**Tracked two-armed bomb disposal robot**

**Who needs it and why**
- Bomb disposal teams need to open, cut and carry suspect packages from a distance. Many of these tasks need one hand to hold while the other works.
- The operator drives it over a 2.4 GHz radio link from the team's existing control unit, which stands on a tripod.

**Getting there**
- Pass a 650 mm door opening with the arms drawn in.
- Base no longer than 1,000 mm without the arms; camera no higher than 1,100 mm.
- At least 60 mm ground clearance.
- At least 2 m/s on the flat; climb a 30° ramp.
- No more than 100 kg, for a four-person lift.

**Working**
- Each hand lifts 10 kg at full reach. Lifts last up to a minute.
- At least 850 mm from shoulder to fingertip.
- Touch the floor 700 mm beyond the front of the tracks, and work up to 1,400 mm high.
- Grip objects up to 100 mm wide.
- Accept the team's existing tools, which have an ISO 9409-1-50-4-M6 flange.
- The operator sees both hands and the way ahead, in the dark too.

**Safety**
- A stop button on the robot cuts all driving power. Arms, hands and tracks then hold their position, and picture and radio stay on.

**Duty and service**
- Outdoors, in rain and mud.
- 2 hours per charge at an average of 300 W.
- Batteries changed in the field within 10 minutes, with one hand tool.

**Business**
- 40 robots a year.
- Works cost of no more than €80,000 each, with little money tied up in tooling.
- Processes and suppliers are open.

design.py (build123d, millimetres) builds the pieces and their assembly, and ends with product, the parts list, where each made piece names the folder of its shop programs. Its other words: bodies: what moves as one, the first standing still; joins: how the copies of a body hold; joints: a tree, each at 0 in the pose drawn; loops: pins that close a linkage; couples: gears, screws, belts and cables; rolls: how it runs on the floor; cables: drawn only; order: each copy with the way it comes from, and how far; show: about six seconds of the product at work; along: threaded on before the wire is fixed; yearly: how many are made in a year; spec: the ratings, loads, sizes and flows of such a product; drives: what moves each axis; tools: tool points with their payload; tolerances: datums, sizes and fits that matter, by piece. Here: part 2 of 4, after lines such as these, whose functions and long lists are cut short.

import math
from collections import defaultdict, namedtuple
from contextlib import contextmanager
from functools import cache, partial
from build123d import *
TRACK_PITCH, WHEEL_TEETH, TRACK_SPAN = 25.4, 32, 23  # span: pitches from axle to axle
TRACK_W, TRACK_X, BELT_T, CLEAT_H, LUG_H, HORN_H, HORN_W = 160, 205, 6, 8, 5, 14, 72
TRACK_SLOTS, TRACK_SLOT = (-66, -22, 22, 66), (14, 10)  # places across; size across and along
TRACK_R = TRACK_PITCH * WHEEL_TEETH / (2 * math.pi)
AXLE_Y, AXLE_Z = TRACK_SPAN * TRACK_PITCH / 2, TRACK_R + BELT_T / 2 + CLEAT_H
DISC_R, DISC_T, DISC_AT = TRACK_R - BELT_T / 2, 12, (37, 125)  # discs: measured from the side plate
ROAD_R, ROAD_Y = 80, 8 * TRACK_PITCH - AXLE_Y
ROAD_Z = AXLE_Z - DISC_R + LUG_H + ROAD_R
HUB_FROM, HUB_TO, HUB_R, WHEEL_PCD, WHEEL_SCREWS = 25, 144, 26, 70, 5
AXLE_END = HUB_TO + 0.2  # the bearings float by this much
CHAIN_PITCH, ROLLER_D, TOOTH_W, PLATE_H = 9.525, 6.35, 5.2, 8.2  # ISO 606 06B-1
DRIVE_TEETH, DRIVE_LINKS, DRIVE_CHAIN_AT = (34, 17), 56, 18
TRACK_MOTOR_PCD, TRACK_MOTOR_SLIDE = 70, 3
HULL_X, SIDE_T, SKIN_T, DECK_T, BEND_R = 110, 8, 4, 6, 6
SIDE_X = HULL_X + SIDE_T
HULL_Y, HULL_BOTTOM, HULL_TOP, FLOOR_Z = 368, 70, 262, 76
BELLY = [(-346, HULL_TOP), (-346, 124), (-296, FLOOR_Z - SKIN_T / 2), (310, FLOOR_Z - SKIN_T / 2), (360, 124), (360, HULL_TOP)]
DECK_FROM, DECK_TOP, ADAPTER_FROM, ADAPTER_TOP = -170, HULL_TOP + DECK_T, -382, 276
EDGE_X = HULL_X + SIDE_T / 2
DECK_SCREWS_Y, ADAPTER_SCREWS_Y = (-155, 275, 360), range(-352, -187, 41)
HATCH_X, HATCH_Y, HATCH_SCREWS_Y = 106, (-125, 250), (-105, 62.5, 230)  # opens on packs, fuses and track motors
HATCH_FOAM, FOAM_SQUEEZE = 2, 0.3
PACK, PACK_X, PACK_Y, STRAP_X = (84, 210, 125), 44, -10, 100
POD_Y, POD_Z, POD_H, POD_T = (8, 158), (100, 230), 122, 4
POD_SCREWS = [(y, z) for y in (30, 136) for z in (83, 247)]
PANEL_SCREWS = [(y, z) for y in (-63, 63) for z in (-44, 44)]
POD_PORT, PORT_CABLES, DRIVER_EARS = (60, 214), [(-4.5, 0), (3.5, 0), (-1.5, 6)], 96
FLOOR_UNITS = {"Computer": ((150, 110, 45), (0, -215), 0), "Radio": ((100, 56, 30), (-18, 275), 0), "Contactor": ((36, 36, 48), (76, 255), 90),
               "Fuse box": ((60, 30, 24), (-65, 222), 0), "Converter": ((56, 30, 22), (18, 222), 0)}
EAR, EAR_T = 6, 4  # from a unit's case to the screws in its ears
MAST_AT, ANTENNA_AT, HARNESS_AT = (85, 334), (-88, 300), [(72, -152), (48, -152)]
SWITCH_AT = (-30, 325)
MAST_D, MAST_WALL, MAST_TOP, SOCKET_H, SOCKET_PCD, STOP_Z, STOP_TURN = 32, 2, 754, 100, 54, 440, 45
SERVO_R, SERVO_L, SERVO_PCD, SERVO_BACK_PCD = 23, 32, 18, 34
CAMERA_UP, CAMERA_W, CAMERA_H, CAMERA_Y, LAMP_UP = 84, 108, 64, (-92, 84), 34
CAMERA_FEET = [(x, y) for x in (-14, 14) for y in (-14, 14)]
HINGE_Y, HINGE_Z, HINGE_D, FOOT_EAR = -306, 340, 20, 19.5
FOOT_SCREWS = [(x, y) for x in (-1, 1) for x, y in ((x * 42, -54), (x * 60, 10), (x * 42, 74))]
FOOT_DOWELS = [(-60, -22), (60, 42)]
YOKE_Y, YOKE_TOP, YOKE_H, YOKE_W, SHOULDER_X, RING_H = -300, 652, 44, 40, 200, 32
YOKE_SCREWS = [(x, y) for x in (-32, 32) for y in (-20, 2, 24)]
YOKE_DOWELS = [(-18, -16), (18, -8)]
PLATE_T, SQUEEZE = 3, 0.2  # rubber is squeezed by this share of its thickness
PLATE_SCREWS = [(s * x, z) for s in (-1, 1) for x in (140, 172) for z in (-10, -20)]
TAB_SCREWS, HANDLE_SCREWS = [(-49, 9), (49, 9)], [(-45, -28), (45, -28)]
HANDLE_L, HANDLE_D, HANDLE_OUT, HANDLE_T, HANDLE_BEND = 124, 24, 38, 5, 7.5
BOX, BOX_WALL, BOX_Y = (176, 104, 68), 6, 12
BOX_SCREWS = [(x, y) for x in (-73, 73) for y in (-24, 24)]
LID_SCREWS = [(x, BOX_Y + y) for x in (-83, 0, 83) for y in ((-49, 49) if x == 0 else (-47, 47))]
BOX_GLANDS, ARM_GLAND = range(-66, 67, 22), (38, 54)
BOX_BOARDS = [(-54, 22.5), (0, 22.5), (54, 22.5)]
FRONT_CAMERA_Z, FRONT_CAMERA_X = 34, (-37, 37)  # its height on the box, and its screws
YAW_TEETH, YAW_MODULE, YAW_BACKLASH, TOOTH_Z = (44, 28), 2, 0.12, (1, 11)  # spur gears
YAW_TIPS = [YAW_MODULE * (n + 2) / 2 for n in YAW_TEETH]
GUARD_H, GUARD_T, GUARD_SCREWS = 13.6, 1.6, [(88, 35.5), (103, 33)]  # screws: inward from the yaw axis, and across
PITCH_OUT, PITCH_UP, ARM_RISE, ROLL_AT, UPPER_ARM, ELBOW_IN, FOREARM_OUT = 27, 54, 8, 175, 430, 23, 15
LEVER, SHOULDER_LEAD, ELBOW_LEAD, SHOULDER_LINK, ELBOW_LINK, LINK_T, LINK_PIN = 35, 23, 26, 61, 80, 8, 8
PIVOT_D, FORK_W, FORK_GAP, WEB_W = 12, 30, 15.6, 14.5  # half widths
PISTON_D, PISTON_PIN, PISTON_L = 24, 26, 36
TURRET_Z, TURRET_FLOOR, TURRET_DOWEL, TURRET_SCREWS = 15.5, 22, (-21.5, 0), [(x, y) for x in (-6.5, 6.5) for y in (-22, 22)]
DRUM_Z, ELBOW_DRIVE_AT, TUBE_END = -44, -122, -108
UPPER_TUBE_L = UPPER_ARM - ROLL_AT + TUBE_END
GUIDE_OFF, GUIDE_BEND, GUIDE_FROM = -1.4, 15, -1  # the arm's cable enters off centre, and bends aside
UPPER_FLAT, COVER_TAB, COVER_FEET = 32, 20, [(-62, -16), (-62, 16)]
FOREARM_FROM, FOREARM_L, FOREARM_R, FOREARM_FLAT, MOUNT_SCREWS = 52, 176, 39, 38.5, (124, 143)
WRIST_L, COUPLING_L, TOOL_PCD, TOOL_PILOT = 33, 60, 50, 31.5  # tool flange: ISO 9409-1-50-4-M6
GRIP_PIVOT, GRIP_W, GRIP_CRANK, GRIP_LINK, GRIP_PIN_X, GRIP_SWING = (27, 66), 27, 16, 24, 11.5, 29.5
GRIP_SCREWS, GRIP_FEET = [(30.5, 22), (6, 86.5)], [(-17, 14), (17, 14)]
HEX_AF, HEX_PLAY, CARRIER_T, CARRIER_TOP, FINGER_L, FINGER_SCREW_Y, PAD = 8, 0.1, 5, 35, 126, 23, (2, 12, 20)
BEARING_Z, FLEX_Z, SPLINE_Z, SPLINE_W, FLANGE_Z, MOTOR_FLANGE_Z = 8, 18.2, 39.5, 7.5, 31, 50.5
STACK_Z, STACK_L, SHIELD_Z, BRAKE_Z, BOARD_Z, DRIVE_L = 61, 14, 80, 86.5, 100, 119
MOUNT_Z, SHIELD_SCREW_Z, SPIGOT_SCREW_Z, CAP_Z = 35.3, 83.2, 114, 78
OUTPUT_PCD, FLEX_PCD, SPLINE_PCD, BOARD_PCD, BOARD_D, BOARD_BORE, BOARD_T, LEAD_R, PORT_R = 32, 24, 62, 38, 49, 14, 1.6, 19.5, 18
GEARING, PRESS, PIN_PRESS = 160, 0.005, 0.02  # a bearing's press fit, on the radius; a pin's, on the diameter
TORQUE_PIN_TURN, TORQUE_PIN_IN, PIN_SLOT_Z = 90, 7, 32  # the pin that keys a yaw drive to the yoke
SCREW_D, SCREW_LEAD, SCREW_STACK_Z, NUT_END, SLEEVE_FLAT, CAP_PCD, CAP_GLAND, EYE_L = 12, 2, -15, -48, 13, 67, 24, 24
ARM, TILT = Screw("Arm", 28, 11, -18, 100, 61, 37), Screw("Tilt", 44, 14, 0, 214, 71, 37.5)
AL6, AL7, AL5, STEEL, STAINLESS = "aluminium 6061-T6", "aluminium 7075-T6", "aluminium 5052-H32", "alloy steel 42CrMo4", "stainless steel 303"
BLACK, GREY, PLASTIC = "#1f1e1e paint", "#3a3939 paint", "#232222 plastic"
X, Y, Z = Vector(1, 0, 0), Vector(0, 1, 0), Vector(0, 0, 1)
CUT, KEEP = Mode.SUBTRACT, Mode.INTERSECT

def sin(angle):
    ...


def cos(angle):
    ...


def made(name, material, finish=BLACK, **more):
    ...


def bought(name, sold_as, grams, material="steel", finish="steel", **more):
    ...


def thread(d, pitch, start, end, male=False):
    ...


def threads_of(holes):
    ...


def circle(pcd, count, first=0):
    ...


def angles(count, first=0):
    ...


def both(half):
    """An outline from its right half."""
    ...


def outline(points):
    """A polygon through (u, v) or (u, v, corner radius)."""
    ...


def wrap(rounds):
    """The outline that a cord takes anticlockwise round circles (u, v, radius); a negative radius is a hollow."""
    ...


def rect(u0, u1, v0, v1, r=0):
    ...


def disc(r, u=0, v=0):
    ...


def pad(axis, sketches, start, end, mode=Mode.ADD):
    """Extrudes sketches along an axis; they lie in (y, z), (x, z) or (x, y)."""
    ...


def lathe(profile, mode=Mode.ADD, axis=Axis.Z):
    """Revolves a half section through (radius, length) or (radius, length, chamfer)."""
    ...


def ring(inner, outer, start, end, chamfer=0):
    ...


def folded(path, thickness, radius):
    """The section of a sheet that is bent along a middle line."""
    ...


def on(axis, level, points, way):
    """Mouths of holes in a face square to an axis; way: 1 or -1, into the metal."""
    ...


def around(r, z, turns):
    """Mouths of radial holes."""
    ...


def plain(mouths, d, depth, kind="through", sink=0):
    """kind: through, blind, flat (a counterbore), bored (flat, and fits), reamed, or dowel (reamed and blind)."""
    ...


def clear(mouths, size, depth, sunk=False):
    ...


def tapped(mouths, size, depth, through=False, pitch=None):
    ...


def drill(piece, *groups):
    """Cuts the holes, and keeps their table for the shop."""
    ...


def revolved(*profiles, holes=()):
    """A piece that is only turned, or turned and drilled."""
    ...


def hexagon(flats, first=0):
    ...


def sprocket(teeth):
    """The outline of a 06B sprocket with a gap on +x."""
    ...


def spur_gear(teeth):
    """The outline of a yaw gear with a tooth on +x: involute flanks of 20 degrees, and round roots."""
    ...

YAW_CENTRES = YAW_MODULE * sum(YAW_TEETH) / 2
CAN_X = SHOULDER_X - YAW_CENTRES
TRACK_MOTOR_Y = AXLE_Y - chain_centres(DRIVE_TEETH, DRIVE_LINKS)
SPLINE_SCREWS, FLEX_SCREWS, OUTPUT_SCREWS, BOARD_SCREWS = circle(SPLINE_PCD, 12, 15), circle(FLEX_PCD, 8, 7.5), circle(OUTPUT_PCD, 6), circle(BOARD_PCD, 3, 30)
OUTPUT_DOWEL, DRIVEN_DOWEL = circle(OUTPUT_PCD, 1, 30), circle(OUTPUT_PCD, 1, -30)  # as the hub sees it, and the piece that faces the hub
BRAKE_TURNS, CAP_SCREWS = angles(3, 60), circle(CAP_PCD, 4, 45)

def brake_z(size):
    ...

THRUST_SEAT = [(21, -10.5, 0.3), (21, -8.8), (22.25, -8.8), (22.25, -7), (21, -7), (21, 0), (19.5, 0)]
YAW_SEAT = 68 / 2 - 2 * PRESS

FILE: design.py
@made("Rod eye", STEEL, "blackened steel")
def make_rod_eye():
    with BuildPart() as piece:
        pad("y", wrap([(-8, -EYE_L, 0), (8, -EYE_L, 0), (0, 0, 11.5)]), -9, 9)
        drill(piece, plain(on("y", -9, [(0, 0)], 1), 12, 18, "reamed"), tapped(on("z", -EYE_L, [(0, 0)], 1), 10, EYE_L - 2, True))
    return piece.part


@made("Yoke", AL7)
def make_yoke():
    """Its origin lies in the middle of its top face."""
    end, sides = SHOULDER_X + YOKE_W, (-1, 1)
    with BuildPart() as piece:
        pad("z", wrap([(-SHOULDER_X, 0, YOKE_W), (SHOULDER_X, 0, YOKE_W)]), -YOKE_H, 0)
        pad("z", [rect(s * 168, s * (end + 1), -50, 50) for s in sides], -YOKE_H, -RING_H, CUT)
        pad("z", rect(-64, 64, -32, 32, 6.5), 8 - YOKE_H, 0, CUT)
        pad("z", rect(-14, 14, 6, 50, 6.5), -YOKE_H, 0, CUT)  # the tail tube swings here
        for s in sides:
            lathe([(0, 0), (32.05, 0), (32.05, -FLANGE_Z), (36.52, -FLANGE_Z), (36.52, -YOKE_H), (0, -YOKE_H)], CUT, Axis((s * CAN_X, 0, 0), Z))
            pad("z", rect(s * (CAN_X - 44.5), s * (CAN_X - 30), -2.52, 2.52, 2.1), -YOKE_H, -PIN_SLOT_Z, CUT)  # takes the yaw drive's torque pin
            lathe([(0, 0), (YAW_SEAT, 0), (YAW_SEAT, -12), (31, -12), (31, 12 - RING_H), (YAW_SEAT, 12 - RING_H), (YAW_SEAT, -YOKE_H), (0, -YOKE_H)], CUT, Axis((s * SHOULDER_X, 0, 0), Z))
        cans, guards = [(s * CAN_X, -MOUNT_Z) for s in sides], [(s * (SHOULDER_X - x), t * y) for s in sides for t in sides for x, y in GUARD_SCREWS]
        drill(piece, clear(on("z", 8 - YOKE_H, YOKE_SCREWS, -1), 6, 8), plain(on("z", 8 - YOKE_H, YOKE_DOWELS, -1), 5, 8, "reamed"), tapped(on("z", 0, BOX_SCREWS, -1), 5, 10), tapped(on("z", 0, guards, -1), 3, 6.5),
              tapped(on("y", -YOKE_W, PLATE_SCREWS, 1), 4, 6.5), tapped(on("y", -YOKE_W, HANDLE_SCREWS, 1), 5, 8, True), clear(on("y", -YOKE_W, cans, 1) + on("y", YOKE_W, cans, -1), 4, 4))
    return piece.part


@made("Front plate", AL5)
def make_front_plate():
    tab = TAB_SCREWS[1]
    with BuildPart() as piece:
        pad("z", outline(both([(68, -66, 6), (132, -43, 20), (181, -29, 3), (181, -3, 3), (tab[0] + 17, -3, 4), (tab[0], tab[1] + 9, 6), (tab[0] - 17, -3, 4)])), 0, PLATE_T)
        drill(piece, clear(on("z", 0, PLATE_SCREWS + TAB_SCREWS + [(-CAN_X, -MOUNT_Z), (CAN_X, -MOUNT_Z)], 1), 4, PLATE_T), clear(on("z", 0, HANDLE_SCREWS, 1), 5, PLATE_T))
    return piece.part


HANDLE_PATH = [(s * (HANDLE_L + HANDLE_T) / 2, z) for s, z in ((-1, HANDLE_OUT + 13), (-1, HANDLE_T / 2), (1, HANDLE_T / 2), (1, HANDLE_OUT + 13))]


@made("Handle bracket", AL5)
def make_handle_bracket():
    with BuildPart() as piece:
        pad("y", folded(HANDLE_PATH, HANDLE_T, HANDLE_BEND), -13, 13)
        pad("x", outline([(-13, 0), (13, 0), (13, HANDLE_OUT + 13, 12.5), (-13, HANDLE_OUT + 13, 12.5)]), -70, 70, KEEP)
        drill(piece, clear(on("z", 0, [(x, 0) for x, _ in HANDLE_SCREWS], 1), 5, HANDLE_T),
              clear([m for s in (-1, 1) for m in on("x", s * HANDLE_L / 2, [(0, HANDLE_OUT)], s)], 6, HANDLE_T))
    return piece.part


@made("Handle bar", AL6, GREY)
def make_handle_bar():
    return revolved(ring(0, HANDLE_D / 2, 0, HANDLE_L, 0.8), holes=tapped(on("z", 0, [(0, 0)], 1) + on("z", HANDLE_L, [(0, 0)], -1), 6, 11))


def box_outline(inset, r):
    return rect(inset - BOX[0] / 2, BOX[0] / 2 - inset, BOX_Y + inset - BOX[1] / 2, BOX_Y + BOX[1] / 2 - inset, r)


BOX_BOARD_SCREWS = [(x + u, y + v) for x, y in BOX_BOARDS for u, v in circle(BOARD_PCD, 3, 90)]
CONTROLLER_SCREWS = [(x, BOX_Y + y) for x in (-50, 50) for y in (-25, 25)]


@made("Electronics box", AL6)
def make_electronics_box():
    with BuildPart() as piece:
        pad("z", box_outline(0, 3), 0, BOX[2])
        pad("z", box_outline(BOX_WALL, 8.5), 5, BOX[2], CUT)
        ports = on("y", BOX_Y + BOX[1] / 2, [(x, 28) for x in BOX_GLANDS], -1) + on("x", BOX[0] / 2, [ARM_GLAND], -1) + on("x", -BOX[0] / 2, [ARM_GLAND], 1)
        drill(piece, clear(on("z", 0, BOX_SCREWS, 1), 5, 5), tapped(on("z", 0, BOX_BOARD_SCREWS, 1), 2.5, 5, True), tapped(on("z", BOX[2], LID_SCREWS, -1), 3, 7),
              tapped(on("y", -YOKE_W, TAB_SCREWS + [(x, FRONT_CAMERA_Z) for x in FRONT_CAMERA_X], 1), 4, BOX_WALL, True),
              plain(on("y", -YOKE_W, [(0, FRONT_CAMERA_Z)], 1), 5, BOX_WALL), tapped(ports, 12, BOX_WALL, True, 1.5))
    return piece.part


@bought("Front camera", "wide-angle camera 100 degrees with two lamps, looking 30 degrees down, gasket behind, 1080p, Ethernet, 12 V, 8 W", 150, "aluminium", "black paint")
def make_front_camera():
    """Stands on the front of the electronics box; y is up."""
    with BuildPart() as piece:
        pad("x", outline([(-14, 0), (14, 0), (14, 30, 2), (-14, 13.8, 2)]), -30, 30)
        pad("z", rect(-43, 43, -7, 7, 2), 0, 3)
        for x, r in ((-20, 5), (0, 9), (20, 5)):
            lathe([(0, -2), (r, -2), (r, 1.5, 0.4), (0, 1.5)], axis=Axis((x, 0, 21.9), (0, -0.5, 0.866)))
        drill(piece, clear(on("z", 3, [(x, 0) for x in FRONT_CAMERA_X], -1), 4, 3))
    return piece.part


@made("Lid gasket", "rubber EPDM", "black rubber")
def make_lid_gasket():
    with BuildPart() as piece:
        pad("z", box_outline(0, 3) - box_outline(BOX_WALL + 2, 8.5), 0, 1)
        drill(piece, clear(on("z", 0, LID_SCREWS, 1), 3, 1))
    return piece.part


@made("Box lid", AL6, GREY)
def make_box_lid():
    with BuildPart() as piece:
        pad("z", box_outline(0, 3), 0, 3.5)
        pad("z", rect(-58, 58, BOX_Y - 33, BOX_Y + 33, 8), 3.5, 6)
        drill(piece, clear(on("z", 3.5, LID_SCREWS, -1), 3, 3.5), tapped(on("z", 0, CONTROLLER_SCREWS, 1), 2.5, 3.8))
    return piece.part


@bought("Arm controller", "sealed motion controller module, 18 to 60 V, 12 W, Ethernet and two CAN buses", 110, "aluminium", "aluminium")
def make_arm_controller():
    with BuildPart() as piece:
        pad("z", rect(-54, 54, BOX_Y - 29, BOX_Y + 29, 3), -3, 0)
        pad("z", rect(-45, 45, BOX_Y - 29, BOX_Y + 29, 2), -20, -3)
        drill(piece, clear(on("z", 0, CONTROLLER_SCREWS, -1), 2.5, 3))
    return piece.part


# ---------------------------------------------------------------- shoulder; z = 0 is the top of the yoke
PINION_WEB, JOURNAL_D = 8.6, 45
SPINDLE_PROFILE = [(PISTON_D / 2, -RING_H - 7, 0.5), (22, -RING_H - 7, 0.7), (22, -RING_H - 1.5), (21.2, -RING_H - 1.5), (21.2, 0.5 - RING_H), (JOURNAL_D / 2, 0.5 - RING_H, 0.6),
                   (JOURNAL_D / 2, 0), (25.2, 0), (25.2, TOOTH_Z[0]), (YAW_TIPS[0], TOOTH_Z[0]), (YAW_TIPS[0], TOOTH_Z[1]), (26.92, TOOTH_Z[1], 0.8), (26.92, TURRET_Z, 0.4), (PISTON_D / 2, TURRET_Z, 0.5)]
PINION_PROFILE = [(0, -2.5), (10.98, -2.5, 0.4), (10.98, 0), (19.4, 0), (19.4, TOOTH_Z[0]), (YAW_TIPS[1], TOOTH_Z[0]), (YAW_TIPS[1], TOOTH_Z[1]), (22, TOOTH_Z[1], 0.4), (22, PINION_WEB, 0.8), (0, PINION_WEB)]


@made("Yaw spindle", STEEL, "blackened steel", threads=[thread(44, 1, -RING_H - 7, -RING_H - 1.5, True)])
def make_yaw_spindle():
    """The shoulder's gear and hollow shaft; the crosshead slides in its bore. Only the teeth and their roots are hardened; teeth and bore are greased."""
    with BuildPart() as piece:
        lathe(SPINDLE_PROFILE)
        pad("z", disc(YAW_TIPS[0] + 2) - spur_gear(YAW_TEETH[0]), *TOOTH_Z, CUT)
        drill(piece, tapped(on("z", TURRET_Z, TURRET_SCREWS, -1), 5, 11), plain(on("z", TURRET_Z, [TURRET_DOWEL], -1), 6 - PIN_PRESS, 6, "dowel"))
    return piece.part


@made("Yaw spacer", STAINLESS, "stainless steel")
def make_yaw_spacer():
    """Sets the preload of the yaw bearings."""
    return revolved(ring(22.55, 25, 12 - RING_H, -12, 0.3))


@made("Yaw pinion", STEEL, "blackened steel")
def make_yaw_pinion():
    with BuildPart() as piece:
        lathe(PINION_PROFILE)
        pad("z", disc(YAW_TIPS[1] + 2) - spur_gear(YAW_TEETH[1]), *TOOTH_Z, CUT)
        drill(piece, clear(on("z", PINION_WEB, OUTPUT_SCREWS, -1), 4, PINION_WEB, True), plain(on("z", PINION_WEB, DRIVEN_DOWEL, -1), 5.1, PINION_WEB))
    return piece.part


def chain_guard(side):
    """Half of the yaw gears' cover; x runs from the shoulder to the drive. A lip closes it below, where it stands out over the yoke."""
    large, small = [r + 0.9 for r in YAW_TIPS]
    around_gears = lambda more: wrap([(0, 0, large + more), (50, -49, more - 21), (YAW_CENTRES, 0, small + more), (50, 49, more - 21)])
    screws = [(x, side * y) for x, y in GUARD_SCREWS]
    with BuildPart() as piece:
        pad("z", around_gears(GUARD_T), -GUARD_T, GUARD_H)
        pad("z", wrap([(0, 0, YOKE_W + 0.3), (SHOULDER_X, 0, YOKE_W + 0.3)]), -GUARD_T, 0, CUT)
        pad("z", rect(82, 108, side * 12, side * YOKE_W, 4), 0, 3)
        pad("z", around_gears(0), 0, GUARD_H - GUARD_T, CUT)
        pad("z", disc(28), 0, GUARD_H, CUT)
        pad("z", rect(-50, 110, -side * 50, side * 0.2), -GUARD_T, GUARD_H, CUT)
        drill(piece, clear(on("z", 0, screws, 1), 3, 3))
    return piece.part


@made("Left-hand chain guard", "PA12", PLASTIC)
def make_left_hand_chain_guard():
    return chain_guard(1)


@made("Right-hand chain guard", "PA12", PLASTIC)
def make_right_hand_chain_guard():
    return chain_guard(-1)


@made("Turret", AL7)
def make_turret():
    base, seat = TURRET_Z - 1.5, TURRET_FLOOR
    with BuildPart() as piece:
        pad("y", wrap([(-34, base, 0), (32, base, 0), (42, 27, -10), (PITCH_OUT, PITCH_UP, 13), (-26, 32, 8)]), -FORK_W, FORK_W)
        pad("z", outline([(-34, -FORK_W, 18), (42, -FORK_W), (42, FORK_W), (-34, FORK_W, 18)]), 0, 80, KEEP)
        pad("z", rect(-40, 45, -FORK_GAP, FORK_GAP), seat, 80, CUT)
        pad("z", rect(-16, 24, -FORK_GAP, FORK_GAP, 6.5), 0, seat, CUT)
        pad("z", disc(27), base, TURRET_Z, CUT)
        drill(piece, plain(on("z", 66, TURRET_SCREWS, -1), 9.5, 66 - seat, "flat"), clear(on("z", TURRET_Z, TURRET_SCREWS, 1), 5, seat - TURRET_Z),
              plain(on("z", seat, [TURRET_DOWEL], -1), 6.1, seat - TURRET_Z), plain(on("y", -FORK_W, [(PITCH_OUT, PITCH_UP)], 1), PIVOT_D, 2 * FORK_W, "reamed"))
    return piece.part


# ---------------------------------------------------------------- arm; x runs along each link from its pivot
SHOULDER_PIN, ELBOW_PIN = [(-LEVER * cos(a), LEVER * sin(a)) for a in (SHOULDER_LEAD, ELBOW_LEAD)]
ROOT_END = ROLL_AT - DRIVE_L
ROOT_AXIS, BRACKET_AXIS = Axis((0, 0, ARM_RISE), X), Axis((0, 0, FOREARM_OUT), X)
ROOT_PROFILE = [(0, -44), (28, -44), (28, ROOT_END, 0.4), (25.48, ROOT_END), (25.48, ROOT_END + 10, 0.6), (20, ROOT_END + 10), (20, ROOT_END - 2), (0, ROOT_END - 2)]
BRACKET_PROFILE = [(0, -43), (33, -43), (33, FOREARM_FROM - 7), (FOREARM_R, FOREARM_FROM - 1), (FOREARM_R, FOREARM_FROM), (36.43, FOREARM_FROM), (36.43, FOREARM_FROM + 12, 0.6),
                   (27, FOREARM_FROM + 12), (27, FOREARM_FROM - 1), (0, FOREARM_FROM - 1)]
ELBOW_PROFILE = [(r, ELBOW_DRIVE_AT + z, *edge) for r, z, *edge in [(PISTON_D / 2, 4.5, 0.5), (19.5, 4.5), *THRUST_SEAT[::-1], (29.96, -10.5, 0.6)]] + [
    (29.96, TUBE_END), (33.5, TUBE_END), (41, -84), (47, -30), (47, 14), (PISTON_D / 2, 14)]


def along_x(mouths, axis):
    """Radial holes of a piece whose axis is x; their angles start at +z."""
    return [(axis.position + Vector(at.Z, -at.Y, at.X), Vector(0, -along.Y, along.X)) for at, along in mouths]


def web_holes(pin):
    return plain(on("y", -WEB_W, [(0, 0)], 1), PIVOT_D + 2, 2 * WEB_W, "reamed") + plain(on("y", -WEB_W, [pin], 1), LINK_PIN - PIN_PRESS, 2 * WEB_W, "reamed")


@made("Arm root", AL7)
def make_arm_root():
    face, slot = ROOT_END - 8, LINK_T / 2 + 0.2
    with BuildPart() as piece:
        lathe(ROOT_PROFILE, axis=ROOT_AXIS)
        side = wrap([(*SHOULDER_PIN, 9), (0, 0, 12), (37, -22, -12), (face + 5, -21, 0), (face + 5, 0, 0), (face, 36, 0)])  # its chin clears the guard of the yaw gears
        pad("y", outline([(-50, -30), (face + 5, -30), (face + 5, -10), (face, -10), (face, 45), (-50, 45)]) - side, -30, 30, CUT)
        pad("z", [outline([(-50, s * WEB_W), (face, s * WEB_W, 10), (face, s * 40), (-50, s * 40)]) for s in (-1, 1)], -30, 45, CUT)
        pad("z", rect(-60, -12, -slot, slot, 4.1), -30, 45, CUT)
        pad("z", rect(-30, face - 2, -6, 6, 4.1), 11, 45, CUT)
        drill(piece, web_holes(SHOULDER_PIN), plain(on("x", ROOT_END - 2, [(0, ARM_RISE + 6)], -1), 10, 14, "blind"), tapped(along_x(around(25.48, ROLL_AT - SPIGOT_SCREW_Z, angles(6, 30)), ROOT_AXIS), 4, 5.8, True))
    return piece.part


UPPER_DRIVE_Z = UPPER_ARM - ROLL_AT + ELBOW_DRIVE_AT
UPPER_BRAKE_Z = UPPER_DRIVE_Z + brake_z(ARM)
OUTPUT_SPIGOT = [(5.5, -2.5), (10.98, -2.5, 0.4), (10.98, 0)]
UPPER_PROFILE = [*OUTPUT_SPIGOT, (32.5, 0, 0.6), (32.5, 103), (36, 106), (36, 124), (33.5, 127), (33.5, UPPER_TUBE_L, 0.5), (30.02, UPPER_TUBE_L, 0.4), (30.02, UPPER_BRAKE_Z - ARM.brake), (29, UPPER_BRAKE_Z - ARM.brake), (29, 7), (5.5, 7)]


@made("Upper arm tube", AL6)
def make_upper_arm_tube():
    """Also the housing of the elbow's motor; +x is the outer side."""
    with BuildPart() as piece:
        lathe(UPPER_PROFILE)
        pad("z", rect(UPPER_FLAT, 40, -20, 20), 0, UPPER_TUBE_L, CUT)
        pad("x", rect(-3.5, 3.5, 28, 62, 3.4), 26, 40, CUT)
        drill(piece, clear(on("z", 0, OUTPUT_SCREWS, 1), 4, 7), plain(on("z", 0, DRIVEN_DOWEL, 1), 5.1, 7), clear(around(32.5, UPPER_BRAKE_Z - ARM.brake / 2, BRAKE_TURNS), 3, 3),
              clear(around(33.5, UPPER_TUBE_L - 5, angles(6, 30)), 4, 4), tapped(around(UPPER_FLAT, COVER_TAB, [0]), 3, 3.5, True),
              plain(around(32.5, 9, angles(4, 45)), 3, 4))  # drain the rain that passes the elbow's crosshead
    return piece.part


@made("Cable guide", "PA12", PLASTIC)
def make_cable_guide():
    """Sits in the floor of the upper arm tube, and turns the cable toward +x, out of the way of the elbow's screw."""
    way = disc(2.8, GUIDE_OFF)
    with BuildPart() as piece:
        lathe([(0, -2.5), (5.4, -2.5, 0.3), (5.4, 7), (7.5, 7), (7.5, 15, 0.5), (0, 15)])
        pad("z", way, -2.5, GUIDE_FROM, CUT)
        revolve(Pos(0, 0, GUIDE_FROM) * way, Axis((GUIDE_OFF + GUIDE_BEND, 0, GUIDE_FROM), Y), 90, mode=CUT)
    return piece.part


@made("Elbow housing", AL7)
def make_elbow_housing():
    """Its origin lies on the upper arm's axis, beside the pivot."""
    with BuildPart() as piece:
        lathe(ELBOW_PROFILE, axis=Axis.X)
        side = wrap([(-140, -40, 0), (TUBE_END, -40, 0), (TUBE_END + 0.5, -33.5, 0), (-58, -86, -60), (0, -ELBOW_IN, 13), (-22, UPPER_FLAT - 10, 10), (-140, UPPER_FLAT, 0)])
        pad("y", side, -FORK_W, FORK_W, KEEP)
        pad("z", rect(-47.5, 30, -FORK_GAP, FORK_GAP, 8.1), -40, 40, CUT)
        pad("z", rect(-78, -40, -5, 5, 4.1), -40, -6, CUT)
        for s in (-1, 1):
            pad("y", outline([(-84, -9, 4.1), (-22, -9, 4.1), (-28, 9, 4.1), (-84, 9, 4.1)]), s * 19, s * FORK_W, CUT)
        drill(piece, plain(on("y", -FORK_W, [(0, -ELBOW_IN)], 1), PIVOT_D, 2 * FORK_W, "reamed"), tapped(on("z", UPPER_FLAT, COVER_FEET, -1), 3, 7),
              tapped(along_x(around(29.96, TUBE_END - 5, angles(6, 30)), Axis.X), 4, 8))
    return piece.part


@made("Cable cover", "PA12", PLASTIC)
def make_cable_cover():
    """A conduit along the upper arm that widens to a hood over the elbow."""
    tab, top, crown, nose = ROLL_AT - UPPER_ARM + COVER_TAB, UPPER_FLAT + 8, UPPER_FLAT + 14, 4
    side = lambda wall: [(-92, top - wall, 20), (-26, crown - wall, 12), (nose, top + 1 - wall)]
    with BuildPart() as piece:
        pad("z", outline([(tab - 4.5, -6, 3), (-112, -6, 10), (-92, -21, 10), (-24, -21, 10), (nose, -13, 3), (nose, 13, 3), (-24, 21, 10), (-92, 21, 10), (-112, 6, 10), (tab - 4.5, 6, 3)]), UPPER_FLAT, crown)
        pad("y", outline([(tab - 10, UPPER_FLAT + 2), (tab + 4, UPPER_FLAT + 2), (tab + 12, top), *side(0), (nose, crown + 1), (tab - 10, crown + 1)]), -22, 22, CUT)
        pad("x", [outline([(s * 10, crown), (s * 22, crown), (s * 22, UPPER_FLAT + 5)]) for s in (-1, 1)], -120, nose, CUT)
        pad("y", outline([(tab + 14, UPPER_FLAT), (tab + 14, top - 1.6), *side(1.6), (nose, UPPER_FLAT)]), -3.5, 3.5, CUT)
        pad("y", outline([(-92, UPPER_FLAT), (-92, top - 1.6), *side(1.6)[1:], (nose, UPPER_FLAT)]), -9, 9, CUT)
        drill(piece, clear(on("z", UPPER_FLAT, [(tab, 0)] + COVER_FEET, 1), 3, 8), plain(on("z", crown, COVER_FEET, -1), 6.5, 12, "flat"))
    return piece.part


@made("Forearm bracket", AL7)
def make_forearm_bracket():
    face, slot = FOREARM_FROM - 7, LINK_T / 2 + 0.2
    with BuildPart() as piece:
        lathe(BRACKET_PROFILE, axis=BRACKET_AXIS)
        pad("y", rect(-50, face, -30, 55) - wrap([(*ELBOW_PIN, 9), (0, 0, 12), (face, FOREARM_OUT - 33, 0), (face, FOREARM_OUT + 33, 0), (-2, 30, 13)]), -40, 40, CUT)
        pad("z", [outline([(-50, s * WEB_W), (face, s * WEB_W, 8.1), (face, s * 40), (-50, s * 40)]) for s in (-1, 1)], -30, 55, CUT)
        pad("z", rect(-60, 8, -slot, slot, 4.1), -30, 55, CUT)  # the link swings in as far as the pivot
        for s in (-1, 1):
            pad("y", [outline([(12, 18, 3.1), (32, 18, 3.1), (32, 36, 3.1), (12, 34, 3.1)]), outline([(16, -6, 3.1), (32, -9, 3.1), (32, 13, 3.1), (16, 13, 3.1)])], s * 8, s * WEB_W, CUT)
        pad("z", rect(-30, 22, -slot, slot, 4.1), FOREARM_OUT + 18, 55, CUT)  # the cable lies here
        drill(piece, web_holes(ELBOW_PIN), plain(on("x", FOREARM_FROM - 1, [(0, FOREARM_OUT + 22)], -1), 7, 33),
              tapped(along_x(around(36.43, FOREARM_FROM + 6, angles(6, 30)), BRACKET_AXIS), 4, 9.7, True))
    return piece.part


FOREARM_SEAT = FOREARM_L + FLANGE_Z - MOTOR_FLANGE_Z
FOREARM_PROFILE = [(36.5, 0, 0.3), (FOREARM_R, 0, 0.5), *[p for z in (16, 153) for p in ((FOREARM_R, z), (38, z), (38, z + 2), (FOREARM_R, z + 2))], (FOREARM_R, FOREARM_L, 0.8), (36.5, FOREARM_L, 0.3),
                   (36.5, FOREARM_SEAT), (34.5, FOREARM_SEAT), (34.5, 13), (36.5, 13)]


@made("Forearm tube", AL6)
def make_forearm_tube():
    """+x is the outer side."""
    cross = [[(0, 2.5), (13, 24), (-13, 24)], [(2, 0), (14, -20), (14, 20)]]
    with BuildPart() as piece:
        lathe(FOREARM_PROFILE)
        pad("x", [outline([(s * u, 48 + s * v, 1.6) for u, v in corners]) for corners in cross for s in (-1, 1)], 35.8, 40, CUT)
        pad("x", rect(-12, 12, 98, 151, 4.1), -40, -FOREARM_FLAT, CUT)
        for s in (-1, 1):
            pad("y", [rect(x - 1.6, x + 1.6, 20, 151, 1.55) for x in (-8, 8)], s * 37, s * 40, CUT)
        drill(piece, clear(around(FOREARM_R, 6, angles(6, 30)) + around(FOREARM_R, FOREARM_L + FLANGE_Z - MOUNT_Z, angles(6)), 4, 3), tapped([m for z in MOUNT_SCREWS for m in around(FOREARM_FLAT, z, [180])], 4, 4.3, True))
    return piece.part


@made("Accessory mount", AL6)
def make_accessory_mount():
    """A lug with an eye; it stands on z = 0, and x runs along the forearm."""
    with BuildPart() as piece:
        pad("y", wrap([(100, 0, 0), (150, 0, 0), (148, 6, 2), (120, 13, -5), (106, 10, 8)]), -6, 6)
        drill(piece, clear(on("z", 0, [(x, 0) for x in MOUNT_SCREWS], 1), 4, 8), plain(on("y", -6, [(106, 10)], 1), 8, 12))
    return piece.part


TOOL_SCREWS = circle(TOOL_PCD, 4, 45)


@made("Wrist flange", AL6)
def make_wrist_flange():
    with BuildPart() as piece:
        lathe([*OUTPUT_SPIGOT, (32, 0, 0.6), (32, 19), (36.5, 28), (36.5, WRIST_L, 0.6), (TOOL_PILOT / 2, WRIST_L, 0.4), (TOOL_PILOT / 2, 7), (5.5, 7)])
        drill(piece, plain(on("z", WRIST_L, OUTPUT_SCREWS, -1), 8, WRIST_L - 7, "flat"), clear(on("z", 0, OUTPUT_SCREWS, 1), 4, 7), tapped(on("z", WRIST_L, TOOL_SCREWS, -1), 6, 11),
              plain(on("z", WRIST_L, [(0, TOOL_PCD / 2)], -1), 6 - PIN_PRESS, 7, "dowel"), plain(on("z", 0, DRIVEN_DOWEL, 1), 5.1, WRIST_L))
    return piece.part


SLIP_RING = "capsule slip ring, 4 ways, 5 A, M12 nose"


@bought("Slip ring case", SLIP_RING, 18, "PC", PLASTIC, threads=[thread(12, 1.5, 0, -5, True)])
def make_slip_ring_case():
    return revolved([(4.1, -5), (6, -5), (6, 0), (8.5, 0), (8.5, 24), (0, 24), (0, 18), (4.1, 18)])


@bought("Slip ring rotor", SLIP_RING, 5, "PC", "brass")
def make_slip_ring_rotor():
    return revolved([(3, -22), (4.97, -22), (4.97, -14), (4, -14), (4, 17.9), (3, 17.9)])


bought("Vent plug", "pressure-equalising vent plug M12 x 1.5", 3, "PA6", PLASTIC, threads=[thread(12, 1.5, 0, -5, True)])(partial(revolved, [(0, -5), (6, -5), (6, 0), (8, 0), (8, 4, 1), (0, 4)]))

# ---------------------------------------------------------------- gripper; z runs from its rear face to the fingertips
GRIP_MOTOR = "brushless planetary gear motor 32 mm with M8 spindle, driver and encoder, 36 V, 25 W, 120 rpm, 1.4 N m"
GRIP_MOTOR_SCREWS, PLATE_L = circle(26, 4), 12
PLATE_FEET = [(s * x, s * y) for s in (-1, 1) for x, y in GRIP_FEET]
CRANK_PIN = (-GRIP_CRANK * cos(GRIP_SWING / 2), -GRIP_CRANK * sin(GRIP_SWING / 2))
CHEEK_Y = GRIP_W + 0.5
SHAFT_END = CHEEK_Y + CARRIER_T - 0.5
CRANK_PROFILE = [p for s in (-1, 1) for p in [(0, s * CHEEK_Y), (6.97, s * CHEEK_Y, 0.4), (6.97, s * 19.8), (8.5, s * 19.8), (8.5, s * 6), (22, s * 6)][::-s]]


@made("Tool coupling", AL6)
def make_tool_coupling():
    with BuildPart() as piece:
        lathe([(13.5, -4), (TOOL_PILOT / 2 - 0.02, -4, 0.4), (TOOL_PILOT / 2 - 0.02, 0), (33, 0, 1), (33, 8), (32.2, 8), (32.2, 10), (33, 10), (33, COUPLING_L, 0.5), (30.3, COUPLING_L, 0.3), (30.3, 7), (13.5, 7)])
        drill(piece, clear(on("z", 0, TOOL_SCREWS, 1), 6, 7), plain(on("z", 0, [(0, TOOL_PCD / 2)], 1), 6.1, 7), clear(around(33, COUPLING_L - 5, angles(4)), 4, 3))
    return piece.part


@made("Tool plate", AL6)
def make_tool_plate():
    with BuildPart() as piece:
        lathe([(8, -PLATE_L, 0.3), (30.28, -PLATE_L, 0.5), (30.28, -2), (33, -2), (33, 0, 0.6), (8, 0)])
        drill(piece, clear(on("z", 0, GRIP_MOTOR_SCREWS, -1), 3, PLATE_L, True), clear(on("z", 0, PLATE_FEET, -1), 4, PLATE_L), tapped(around(30.28, -7, angles(4)), 4, 7))
    return piece.part


GRIP_MOTOR_HOLES = tapped(on("z", -PLATE_L, GRIP_MOTOR_SCREWS, -1), 3, 6)


@bought("Gripper motor", GRIP_MOTOR, 230, threads=threads_of(GRIP_MOTOR_HOLES))
def make_gripper_motor():
    return revolved([(0, -82), (13, -82), (13, -48), (16, -48), (16, -PLATE_L), (7.97, -PLATE_L), (7.97, -8), (4.05, -8), (4.05, -20), (0, -20)], holes=GRIP_MOTOR_HOLES)


@bought("Gripper spindle", GRIP_MOTOR, 28, threads=[thread(8, 1.25, 10, 55, True)])
def make_gripper_spindle():
    return revolved(ring(0, 4, -19.9, 55, 0.5))


@made("Gripper half", AL6, GREY)
def make_gripper_half():
    px, pz = GRIP_PIVOT
    with BuildPart() as piece:
        pad("y", wrap([(-26, 4, 4), (26, 4, 4), (px, pz, 24), (-px, pz, 24)]), 0, GRIP_W)
        pad("y", wrap([(-15, 20, 6), (15, 20, 6), (px, pz, 16), (-px, pz, 16)]), 0, 20, CUT)
        pad("y", rect(-5, 5, -1, 20), 0, 5, CUT)
        pad("y", rect(-5.1, 5.1, 26, 58, 3.1), 20, 22, CUT)  # guides the crosshead
        pad("y", [rect(-22 - max(z - 25, 0) / 2, 22 + max(z - 25, 0) / 2, z - 1.1, z + 1.1, 1.05) for z in range(10, 51, 5)], GRIP_W - 1, GRIP_W, CUT)
        drill(piece, plain(on("y", GRIP_W, [(px, pz), (-px, pz)], -1), 14, 7, "reamed"), clear(on("y", GRIP_W, GRIP_SCREWS, -1), 3, GRIP_W),
              tapped(on("y", 0, [(-x, z) for x, z in GRIP_SCREWS], 1), 3, 9), tapped(on("z", 0, GRIP_FEET, 1), 4, 9))
    return piece.part


@made("Gripper nut", "phosphor bronze", "bronze")
def make_gripper_nut():
    with BuildPart() as piece:
        pad("z", outline(both([(5, -21.9, 1), (5, -6, 1.6), (16.5, -6, 1), (16.5, 6, 1), (5, 6, 1.6), (5, 21.9, 1)])), -5, 5)
        drill(piece, tapped(on("z", 5, [(0, 0)], -1), 8, 10, True), plain(on("y", -6, [(-GRIP_PIN_X, 0), (GRIP_PIN_X, 0)], 1), 5.05, 12, "reamed"))
    return piece.part


@made("Gripper link", "stainless steel 304", "stainless steel")
def make_gripper_link():
    with BuildPart() as piece:
        pad("z", wrap([(0, 0, 4.8), (GRIP_LINK, 0, 4.8)]), 0, 3)
        drill(piece, plain(on("z", 3, [(0, 0), (GRIP_LINK, 0)], -1), 5 - PIN_PRESS, 3, "reamed"))
    return piece.part


@made("Finger crank", STEEL, "blackened steel")
def make_finger_crank():
    with BuildPart() as piece:
        lathe(CRANK_PROFILE, axis=Axis.Y)
        pad("y", disc(25) - wrap([(0, 0, 9.5), (*CRANK_PIN, 5.2)]), -6, 6, CUT)
        pad("y", hexagon(HEX_AF + HEX_PLAY, 90), -CHEEK_Y, CHEEK_Y, CUT)
        drill(piece, plain(on("y", -6, [CRANK_PIN], 1), 5.05, 12, "reamed"))
    return piece.part


@made("Finger shaft", STEEL, "blackened steel")
def make_finger_shaft():
    """Shorter than the carrier is wide, so that its screws clamp the carrier on the crank."""
    end = SHAFT_END
    with BuildPart() as piece:
        pad("y", hexagon(HEX_AF, 90), -end, end)
        drill(piece, tapped(on("y", -end, [(0, 0)], 1) + on("y", end, [(0, 0)], -1), 5, 10))
    return piece.part


@made("Finger carrier", AL7)
def make_finger_carrier():
    end = CHEEK_Y + CARRIER_T
    with BuildPart() as piece:
        pad("y", wrap([(0, 0, 8), (10, CARRIER_TOP, 0), (-10, CARRIER_TOP, 0)]), -end, end)
        pad("x", rect(-CHEEK_Y, CHEEK_Y, -20, CARRIER_TOP - 8), -12, 12, CUT)
        pad("y", hexagon(HEX_AF + HEX_PLAY, 90), -end, end, CUT)
        drill(piece, tapped(on("z", CARRIER_TOP, [(0, -FINGER_SCREW_Y), (0, FINGER_SCREW_Y)], -1), 5, 8, True))
    return piece.part

@made("Finger", AL7)
def make_finger():
    root, grip = CARRIER_TOP + 5, PAD[0] - GRIP_PIVOT[0]
    with BuildPart() as piece:
        pad("y", outline([(-10, CARRIER_TOP), (10, CARRIER_TOP), (10, root), (5, root, 4.1), (2, 76, 90), (grip + 5, FINGER_L, 1), (grip, FINGER_L), (grip, FINGER_L - PAD[2] - 2, 6), (-8, 74, 70), (-5, root, 4.1), (-10, root)]), -28, 28)
        pad("x", outline(both([(28, CARRIER_TOP), (28, root), (15, root, 4.1), (PAD[1] / 2, FINGER_L - PAD[2]), (PAD[1] / 2, FINGER_L)])), -30, 12, KEEP)
        drill(piece, clear(on("z", CARRIER_TOP, [(0, -FINGER_SCREW_Y), (0, FINGER_SCREW_Y)], 1), 5, 5))
    return piece.part


@made("Finger pad", "rubber NBR", "black rubber")
def make_finger_pad():
    with BuildPart() as piece:
        pad("z", rect(0, PAD[2], -PAD[1] / 2, PAD[1] / 2, 1.5), 0, PAD[0])
    return piece.part


# ---------------------------------------------------------------- hull
AXLES = [(-AXLE_Y, AXLE_Z), (ROAD_Y, ROAD_Z), (AXLE_Y, AXLE_Z)]
TRACK_MOTOR_SCREWS, WHEEL_BOLTS, SOCKET_SCREWS = circle(TRACK_MOTOR_PCD, 4, 45), circle(WHEEL_PCD, WHEEL_SCREWS, 90), circle(SOCKET_PCD, 4, 45)
STRAP_SCREWS = [(-STRAP_X, PACK_Y), (STRAP_X, PACK_Y)]
HATCH_END_SCREWS = [(0, HATCH_Y[0] - 5), (0, HATCH_Y[1] + 5)]
DECK_SCREWS, HATCH_SCREWS, ADAPTER_SCREWS = [[(s * EDGE_X, y) for s in (-1, 1) for y in ys] for ys in (DECK_SCREWS_Y, HATCH_SCREWS_Y, ADAPTER_SCREWS_Y)]


def shifted(points, by):
    return [(u + by[0], v + by[1]) for u, v in points]


def ears(name):
    size, at, turn = FLOOR_UNITS[name]
    return shifted(circle(size[0] + 2 * EAR, 2, turn), at)


@made("Side plate", AL5)
def make_side_plate():
    """Drawn flat: x is the robot's y, and y its height. The front axle's slot tensions the track, and the motor's slots the chain."""
    with BuildPart() as piece:
        pad("z", outline([(-HULL_Y, HULL_TOP), (-HULL_Y, 120, 30), (50 - HULL_Y, HULL_BOTTOM, 30), (HULL_Y - 50, HULL_BOTTOM, 30), (HULL_Y, 120, 30), (HULL_Y, HULL_TOP)]), 0, SIDE_T)
        pad("z", wrap([(-AXLE_Y - 6, AXLE_Z, 8.2), (-AXLE_Y + 10, AXLE_Z, 8.2)]), 0, SIDE_T, CUT)
        slot = lambda u, v, r: Pos(TRACK_MOTOR_Y + u, AXLE_Z + v) * wrap([(-TRACK_MOTOR_SLIDE, 0, r), (TRACK_MOTOR_SLIDE, 0, r)])
        pad("z", [slot(0, 0, 20.3)] + [slot(*p, 4.1) for p in TRACK_MOTOR_SCREWS], 0, SIDE_T, CUT)
        top = on("y", HULL_TOP, [(y, SIDE_T / 2) for y in (*DECK_SCREWS_Y, *HATCH_SCREWS_Y, *ADAPTER_SCREWS_Y)], -1)
        drill(piece, plain(on("z", 0, AXLES[1:], 1), 16.4, SIDE_T), plain(on("z", 0, [POD_PORT], 1), 20, SIDE_T), tapped(on("z", SIDE_T, POD_SCREWS, -1), 5, SIDE_T, True), tapped(top, 4, 12.5))
    return piece.part


@made("Belly", AL5)
def make_belly():
    with BuildPart() as piece:
        pad("x", folded(BELLY, SKIN_T, BEND_R), -HULL_X, HULL_X)
        drill(piece, tapped(on("z", FLOOR_Z, STRAP_SCREWS + [p for name in FLOOR_UNITS for p in ears(name)], -1), 4, SKIN_T, True))
    return piece.part


def hatch_outline(more):
    return rect(-HATCH_X - 14 * more, HATCH_X + 14 * more, HATCH_Y[0] - 10 * more, HATCH_Y[1] + 10 * more, 8)


@made("Deck", AL5)
def make_deck():
    with BuildPart() as piece:
        pad("z", rect(-SIDE_X - 2, SIDE_X + 2, DECK_FROM + 0.5, HULL_Y, 2) - hatch_outline(False), 0, DECK_T)
        drill(piece, clear(on("z", 0, DECK_SCREWS + HATCH_SCREWS, 1), 4, DECK_T), plain(on("z", 0, [MAST_AT, ANTENNA_AT], 1), 12, DECK_T), plain(on("z", 0, [SWITCH_AT], 1), 19.2, DECK_T),
              tapped(on("z", DECK_T, shifted(SOCKET_SCREWS, MAST_AT) + shifted(ANTENNA_SCREWS, ANTENNA_AT), -1), 5, DECK_T, True), tapped(on("z", DECK_T, HARNESS_AT, -1), 12, DECK_T, True, 1.5),
              tapped(on("z", DECK_T, HATCH_END_SCREWS, -1), 4, DECK_T, True))
    return piece.part


@made("Hatch gasket", "foam", "black rubber")
def make_hatch_gasket():
    """Soft closed-cell EPDM sponge."""
    with BuildPart() as piece:
        pad("z", hatch_outline(True) - hatch_outline(False), 0, HATCH_FOAM)
        drill(piece, clear(on("z", 0, HATCH_SCREWS + HATCH_END_SCREWS, 1), 4, HATCH_FOAM))
    return piece.part


@made("Battery hatch", AL5, GREY)
def make_battery_hatch():
    with BuildPart() as piece:
        pad("z", hatch_outline(True), 0, PLATE_T)
        drill(piece, clear(on("z", 0, HATCH_SCREWS + HATCH_END_SCREWS, 1), 4, PLATE_T))
    return piece.part


@bought("Main switch", "panel push button 19 mm, latching, flush, 5 A", 25, "stainless steel 304", "stainless steel", threads=[thread(19, 1, 0, -16, True)])
def make_main_switch():
    return revolved([(0, -37), (6, -37), (6, -30), (8.5, -30), (8.5, -16), (9.5, -16), (9.5, 0), (11, 0), (11, 2, 0.8), (7.25, 2), (7.25, 2.3), (0, 2.3)])


@bought("Switch nut", "panel nut M19 x 1, 22 across flats", 4, "nickel brass", "nickel", threads=[thread(19, 1, 0, 3)])
def make_switch_nut():
    with BuildPart() as piece:
        pad("z", hexagon(22) - disc(9.5), 0, 3)
    return piece.part


@made("Adapter plate", AL6)
def make_adapter_plate():
    t, foot = ADAPTER_TOP - HULL_TOP, lambda points: on("z", ADAPTER_TOP - HULL_TOP, shifted(points, (0, HINGE_Y)), -1)
    with BuildPart() as piece:
        pad("z", outline(both([(SIDE_X + 2, ADAPTER_FROM, 10), (SIDE_X + 2, DECK_FROM, 2)])), 0, t)
        drill(piece, clear(on("z", t, ADAPTER_SCREWS, -1), 4, t), tapped(foot(FOOT_SCREWS), 8, t, True), plain(foot(FOOT_DOWELS), 6 - PIN_PRESS, 8, "dowel"))
    return piece.part


STRAP_PATH = both([(STRAP_X + 6, 1), (2 * PACK_X, 1), (2 * PACK_X, PACK[2] + 2 * (1 - SQUEEZE) + 1 - SKIN_T)])
POD_PATH = [(POD_Z[0] - 24, POD_T / 2), (POD_Z[0], POD_T / 2), (POD_Z[0], POD_H - POD_T / 2), (POD_Z[1], POD_H - POD_T / 2), (POD_Z[1], POD_T / 2), (POD_Z[1] + 24, POD_T / 2)]
POD_MIDDLE = (sum(POD_Y) / 2, sum(POD_Z) / 2)


@made("Battery frame", AL5, "aluminium")
def make_battery_frame():
    w, length = PACK[0] / 2 + 0.2, PACK[1] / 2 + 0.2
    with BuildPart() as piece:
        pad("z", rect(-STRAP_X - 6, STRAP_X + 6, -length - 8, length + 8, 6) - [rect(x - w, x + w, -length, length, 5) for x in (-PACK_X, PACK_X)], 0, SKIN_T)
        drill(piece, clear(on("z", 0, [(x, 0) for x, _ in STRAP_SCREWS], 1), 4, SKIN_T))
    return piece.part


@made("Battery strap", AL5, "aluminium")
def make_battery_strap():
    with BuildPart() as piece:
        pad("y", folded(STRAP_PATH, 2, 2), -20, 20)
        drill(piece, clear(on("z", 0, [(x, 0) for x, _ in STRAP_SCREWS], 1), 4, 2))
    return piece.part


@made("Strap pad", "rubber EPDM", "black rubber")
def make_strap_pad():
    with BuildPart() as piece:
        pad("z", rect(-80, 80, -20, 20, 2), 0, 2)
    return piece.part


@made("Side pod", AL5)
def make_side_pod():
    """Lies inside the track, in the side plate's coordinates."""
    with BuildPart() as piece:
        pad("x", folded(POD_PATH, POD_T, POD_T), *POD_Y)
        pad("z", Pos(*POD_MIDDLE) * rect(-56, 56, -34, 34, 5), POD_H - POD_T, POD_H, CUT)
        drill(piece, clear(on("z", 0, POD_SCREWS, 1), 5, POD_T), tapped(on("z", POD_H, shifted(PANEL_SCREWS, POD_MIDDLE), -1), 4, POD_T, True))
    return piece.part


@bought("Port seal", "split cable entry grommet 20 x 8, for cables of 6, 8 and 3 mm", 3, "rubber CR", "black rubber")
def make_port_seal():
    holes = [h for p, d in zip(PORT_CABLES, (6, 8, 3)) for h in plain(on("z", 1.5, [p], -1), d + 0.1, SIDE_T + 1.5)]
    return revolved([(0, -SIDE_T), (10, -SIDE_T, 0.5), (10, 0), (12, 0), (12, 1.5), (0, 1.5)], holes=holes)


@made("Ribbed panel", AL6)
def make_ribbed_panel():
    """The track driver's heat sink."""
    with BuildPart() as piece:
        pad("z", rect(-72, 72, -55, 55, 5), 0, 8)
        pad("z", [rect(-55, 55, y - 2, y + 2, 1) for y in range(-48, 49, 12)], 8, 14)
        drill(piece, clear(on("z", 8, PANEL_SCREWS, -1), 4, 8), tapped(on("z", 0, circle(DRIVER_EARS, 2), 1), 4, 6.1))
    return piece.part


def make_unit(size):
    length, width, height = size
    with BuildPart() as piece:
        pad("z", rect(-length / 2, length / 2, -width / 2, width / 2, 3), 0, height)
        pad("z", rect(-length / 2 - EAR - 5, length / 2 + EAR + 5, -7, 7, 2), 0, EAR_T)
        drill(piece, clear(on("z", 0, circle(length + 2 * EAR, 2), 1), 4, EAR_T))
    return piece.part


for unit, sold_as, grams in (("Computer", "sealed embedded computer with inertial sensor, 12 V, 25 W", 850), ("Radio", "mesh radio 2.4 GHz, 12 V, 10 W", 260), ("Contactor", "contactor 48 V DC, 100 A, coil 36 V with suppressor", 190),
                             ("Fuse box", "fuse box 58 V with minus rail; fuses of 60 A and 5 A, and in a second circuit 3 x 25 A", 110), ("Converter", "DC-DC converter 36 V to 12 V, 75 W", 90)):
    bought(unit, sold_as, grams, "aluminium", "dark grey paint")(partial(make_unit, FLOOR_UNITS[unit][0]))
bought("Track driver", "potted brushless servo driver, 60 V, 35 A, 75 A peak, supply current limited to 20 A, CAN, with brake output", 240, "aluminium", "dark grey paint")(partial(make_unit, (DRIVER_EARS - 2 * EAR, 60, 28)))


@bought("Battery pack", "lithium-ion battery pack 36 V, 10 Ah, 360 Wh, with protection and thermistor", 3200, "ABS", "#3c4030 plastic")
def make_battery_pack():
    with BuildPart() as piece:
        pad("z", rect(-PACK[0] / 2, PACK[0] / 2, -PACK[1] / 2, PACK[1] / 2, 5), 0, PACK[2])
        pad("z", disc(9, 0, PACK[1] / 2 - 20), PACK[2], PACK[2] + 12)
    return piece.part


# ---------------------------------------------------------------- running gear; z runs outward from the side plate
TRACK_MOTOR = "brushless planetary gear motor 90 mm, 36 V, 950 W, 10 to 1, 350 rpm, 26 N m at 30 A, 63 N m peak, with brake and encoder"
TRACK_MOTOR_HOLES = tapped(on("z", -SIDE_T, TRACK_MOTOR_SCREWS, -1), 6, 12)
DRIVE_TOOTH_Z = (DRIVE_CHAIN_AT - TOOTH_W / 2, DRIVE_CHAIN_AT + TOOTH_W / 2)
CHAIN_WHEEL_PROFILE = [(30, DRIVE_TOOTH_Z[0]), (54.5, DRIVE_TOOTH_Z[0]), (54.5, DRIVE_TOOTH_Z[1]), (42, DRIVE_TOOTH_Z[1]), (42, DISC_AT[0], 0.5), (HUB_R + 0.03, DISC_AT[0], 0.5), (HUB_R + 0.03, HUB_FROM), (30, HUB_FROM)]
AXLE_PROFILE = [(0, -31), (8, -31, 1.3), (8, -SIDE_T + 2), (6.6, -SIDE_T + 2), (6.6, -2), (8, -2), (8, 0), (19, 0), (19, 6, 1), (13, 6), (13, HUB_FROM), (10, HUB_FROM), (10, AXLE_END, 0.6), (0, AXLE_END)]
MOTOR_SPROCKET_PROFILE = [(8.01, 8, 0.4), (16, 8, 0.5), (16, DRIVE_TOOTH_Z[0]), (29, DRIVE_TOOTH_Z[0]), (29, DRIVE_TOOTH_Z[1]), (16, DRIVE_TOOTH_Z[1]), (16, 28, 0.5), (8.01, 28, 0.4)]


@bought("Track motor", TRACK_MOTOR, 3700, finish="black paint", threads=threads_of(TRACK_MOTOR_HOLES))
def make_track_motor():
    return revolved([(0, -SIDE_T - 90), (47, -SIDE_T - 90, 3), (47, -SIDE_T - 34), (45, -SIDE_T - 34), (45, -SIDE_T), (20, -SIDE_T), (20, -2), (10.05, -2), (10.05, -30), (0, -30)], holes=TRACK_MOTOR_HOLES)


@bought("Track motor shaft", TRACK_MOTOR, 130, threads=[thread(6, 1, 28, 14)])
def make_track_motor_shaft():
    with BuildPart() as piece:
        lathe([(0, -29.9), (10, -29.9), (10, 8), (8, 8), (8, 28, 0.5), (0, 28)])
        pad("z", rect(5, 10, -2.5, 2.5), 10, 26)  # parallel key to DIN 6885, 5 x 5
        drill(piece, tapped(on("z", 28, [(0, 0)], -1), 6, 14))
    return piece.part


@made("Motor sprocket", "steel C45", "blackened steel")
def make_motor_sprocket():
    with BuildPart() as piece:
        lathe(MOTOR_SPROCKET_PROFILE)
        pad("z", disc(32) - sprocket(DRIVE_TEETH[1]), *DRIVE_TOOTH_Z, CUT)
        pad("z", rect(0, 10.3, -2.51, 2.51), 8, 28, CUT)
    return piece.part


@made("Chain wheel", AL7)
def make_chain_wheel():
    with BuildPart() as piece:
        lathe(CHAIN_WHEEL_PROFILE)
        pad("z", disc(58) - sprocket(DRIVE_TEETH[0]), *DRIVE_TOOTH_Z, CUT)
        drill(piece, clear(on("z", DRIVE_TOOTH_Z[0], WHEEL_BOLTS, 1), 6, DISC_AT[0] - DRIVE_TOOTH_Z[0]))
    return piece.part


@made("Stub axle", STEEL, "zinc steel", threads=[thread(16, 2, -31, 2 - SIDE_T, True)])
def make_stub_axle():
    with BuildPart() as piece:
        lathe(AXLE_PROFILE)
        pad("z", [rect(-20, 20, s * 16, s * 20) for s in (-1, 1)], 0, 6, CUT)  # for a spanner
        drill(piece, tapped(on("z", AXLE_END, [(0, 0)], -1), 8, 16))
    return piece.part


@bought("Axle nut", "ISO7040 M16", 40)
def make_axle_nut():
    with BuildPart() as piece:
        pad("z", hexagon(24) - disc(8), 0, 14.8)
        lathe([(8, 14.8), (11.3, 14.8), (9.6, 19.6), (8, 19.6)])
    return piece.part


@made("Wheel hub", AL6)
def make_wheel_hub():
    near, far, seat = DISC_AT[0] + DISC_T, DISC_AT[1], 42 / 2 - 2 * PRESS
    with BuildPart() as piece:
        lathe([(seat, HUB_FROM, 0.4), (HUB_R, HUB_FROM, 0.6), (HUB_R, near), (42, near), (42, near + 10), (21, near + 10), (21, far - 10), (42, far - 10), (42, far), (HUB_R, far), (HUB_R, HUB_TO, 0.6),
               (seat, HUB_TO, 0.4), (seat, HUB_TO - 12), (17, HUB_TO - 12), (17, HUB_FROM + 12), (seat, HUB_FROM + 12)])
        drill(piece, tapped(on("z", near, WHEEL_BOLTS, 1) + on("z", far, WHEEL_BOLTS, -1), 6, 10, True))
    return piece.part


@made("Clamp ring", AL5)
def make_clamp_ring():
    """Spreads the screws' load on a plastic disc."""
    return revolved(ring(HUB_R + 0.5, 44, 0, PLATE_T), holes=clear(on("z", 0, WHEEL_BOLTS, 1), 6, PLATE_T))


def wheel_disc(rim, window_r, window_pcd):
    with BuildPart() as piece:
        pad("z", rim, 0, DISC_T)
        pad("z", [disc(HUB_R + 0.1)] + [disc(window_r, *p) for p in circle(window_pcd, WHEEL_SCREWS, -90)], 0, DISC_T, CUT)
        drill(piece, clear(on("z", DISC_T, WHEEL_BOLTS, -1), 6, DISC_T))
    return piece.part


@made("Track disc", "acetal (POM)", PLASTIC)
def make_track_disc():
    root = DISC_R - LUG_H - 0.6
    notch = outline([(root, -4.6, 3.1), (DISC_R + 2, -7.6), (DISC_R + 2, 7.6), (root, 4.6, 3.1)])
    return wheel_disc(disc(DISC_R) - [Rot(0, 0, a) * notch for a in angles(WHEEL_TEETH)], 24, 164)


@made("Road disc", "acetal (POM)", PLASTIC)
def make_road_disc():
    return wheel_disc(disc(ROAD_R), 13, 112)


def track_places(offset=0.0):
    """A place at each pitch round the track's middle line: x along it, y outward."""
    half, places = TRACK_SPAN + WHEEL_TEETH // 2, []
    for turn in (0, 180):
        for s in (k + offset for k in range(half)):
            bend = max(s - TRACK_SPAN, 0) * 360 / WHEEL_TEETH
            places.append(Rot(0, 0, turn) * Pos(min(s, TRACK_SPAN) * TRACK_PITCH - AXLE_Y, 0) * Rot(0, 0, -bend) * Pos(0, TRACK_R))
    return places


@made("Track", "rubber EPDM", "#211d1b rubber")
def make_track():
    """An endless belt with cleats outside, drive lugs and guide horns inside, and rows of windows for mud."""
    t = BELT_T / 2
    loop = lambda r: wrap([(-AXLE_Y, 0, r), (AXLE_Y, 0, r)])
    tooth = lambda foot, tip, height: outline([(-foot, 0), (foot, 0), (foot, math.copysign(t, height)), (tip, height), (-tip, height), (-foot, math.copysign(t, height))])
    places = track_places()
    with BuildPart() as piece:
        pad("z", loop(TRACK_R + t) - loop(TRACK_R - t), -TRACK_W / 2, TRACK_W / 2)
        pad("z", [p * tooth(4.5, 2.5, -t - LUG_H) for p in places] + [p * tooth(5, 2.5, t + CLEAT_H) for p in places[1::2]], -TRACK_W / 2, TRACK_W / 2)
        pad("z", [p * tooth(4.5, 1.5, -t - HORN_H) for p in places[1::2]], -HORN_W / 2, HORN_W / 2)
        add([p * Pos(-TRACK_SLOT[1] / 2, -t - 1, z - TRACK_SLOT[0] / 2) * Solid.make_box(TRACK_SLOT[1], BELT_T + 2, TRACK_SLOT[0]) for p in track_places(0.5) for z in TRACK_SLOTS], mode=CUT)
    return piece.part


# ---------------------------------------------------------------- mast, camera and antenna
SERVO = "sealed hollow servo actuator 46 mm with driver and absolute encoder, 12 V, 100 to 1, 3 N m"
SERVO_SCREWS, SERVO_BACK_SCREWS, ANTENNA_SCREWS = circle(SERVO_PCD, 3), circle(SERVO_BACK_PCD, 3, 90), circle(38, 3, 90)
SERVO_CASE_HOLES = tapped(on("z", SERVO_L, SERVO_BACK_SCREWS, -1), 3, 6) + tapped(around(SERVO_R, 20, (0, 180)), 3, 6)
SERVO_OUTPUT_HOLES = tapped(on("z", 0, SERVO_SCREWS, 1), 3, 6)
MAST_FOOT, STOP_SCREWS, MAST_SCREW_Z = DECK_TOP + 10, (-24, 24), SOCKET_H - 20
CAMERA_BLOCK_HOLES = tapped(on("z", CAMERA_UP + 7, CAMERA_FEET, 1), 4, 6)
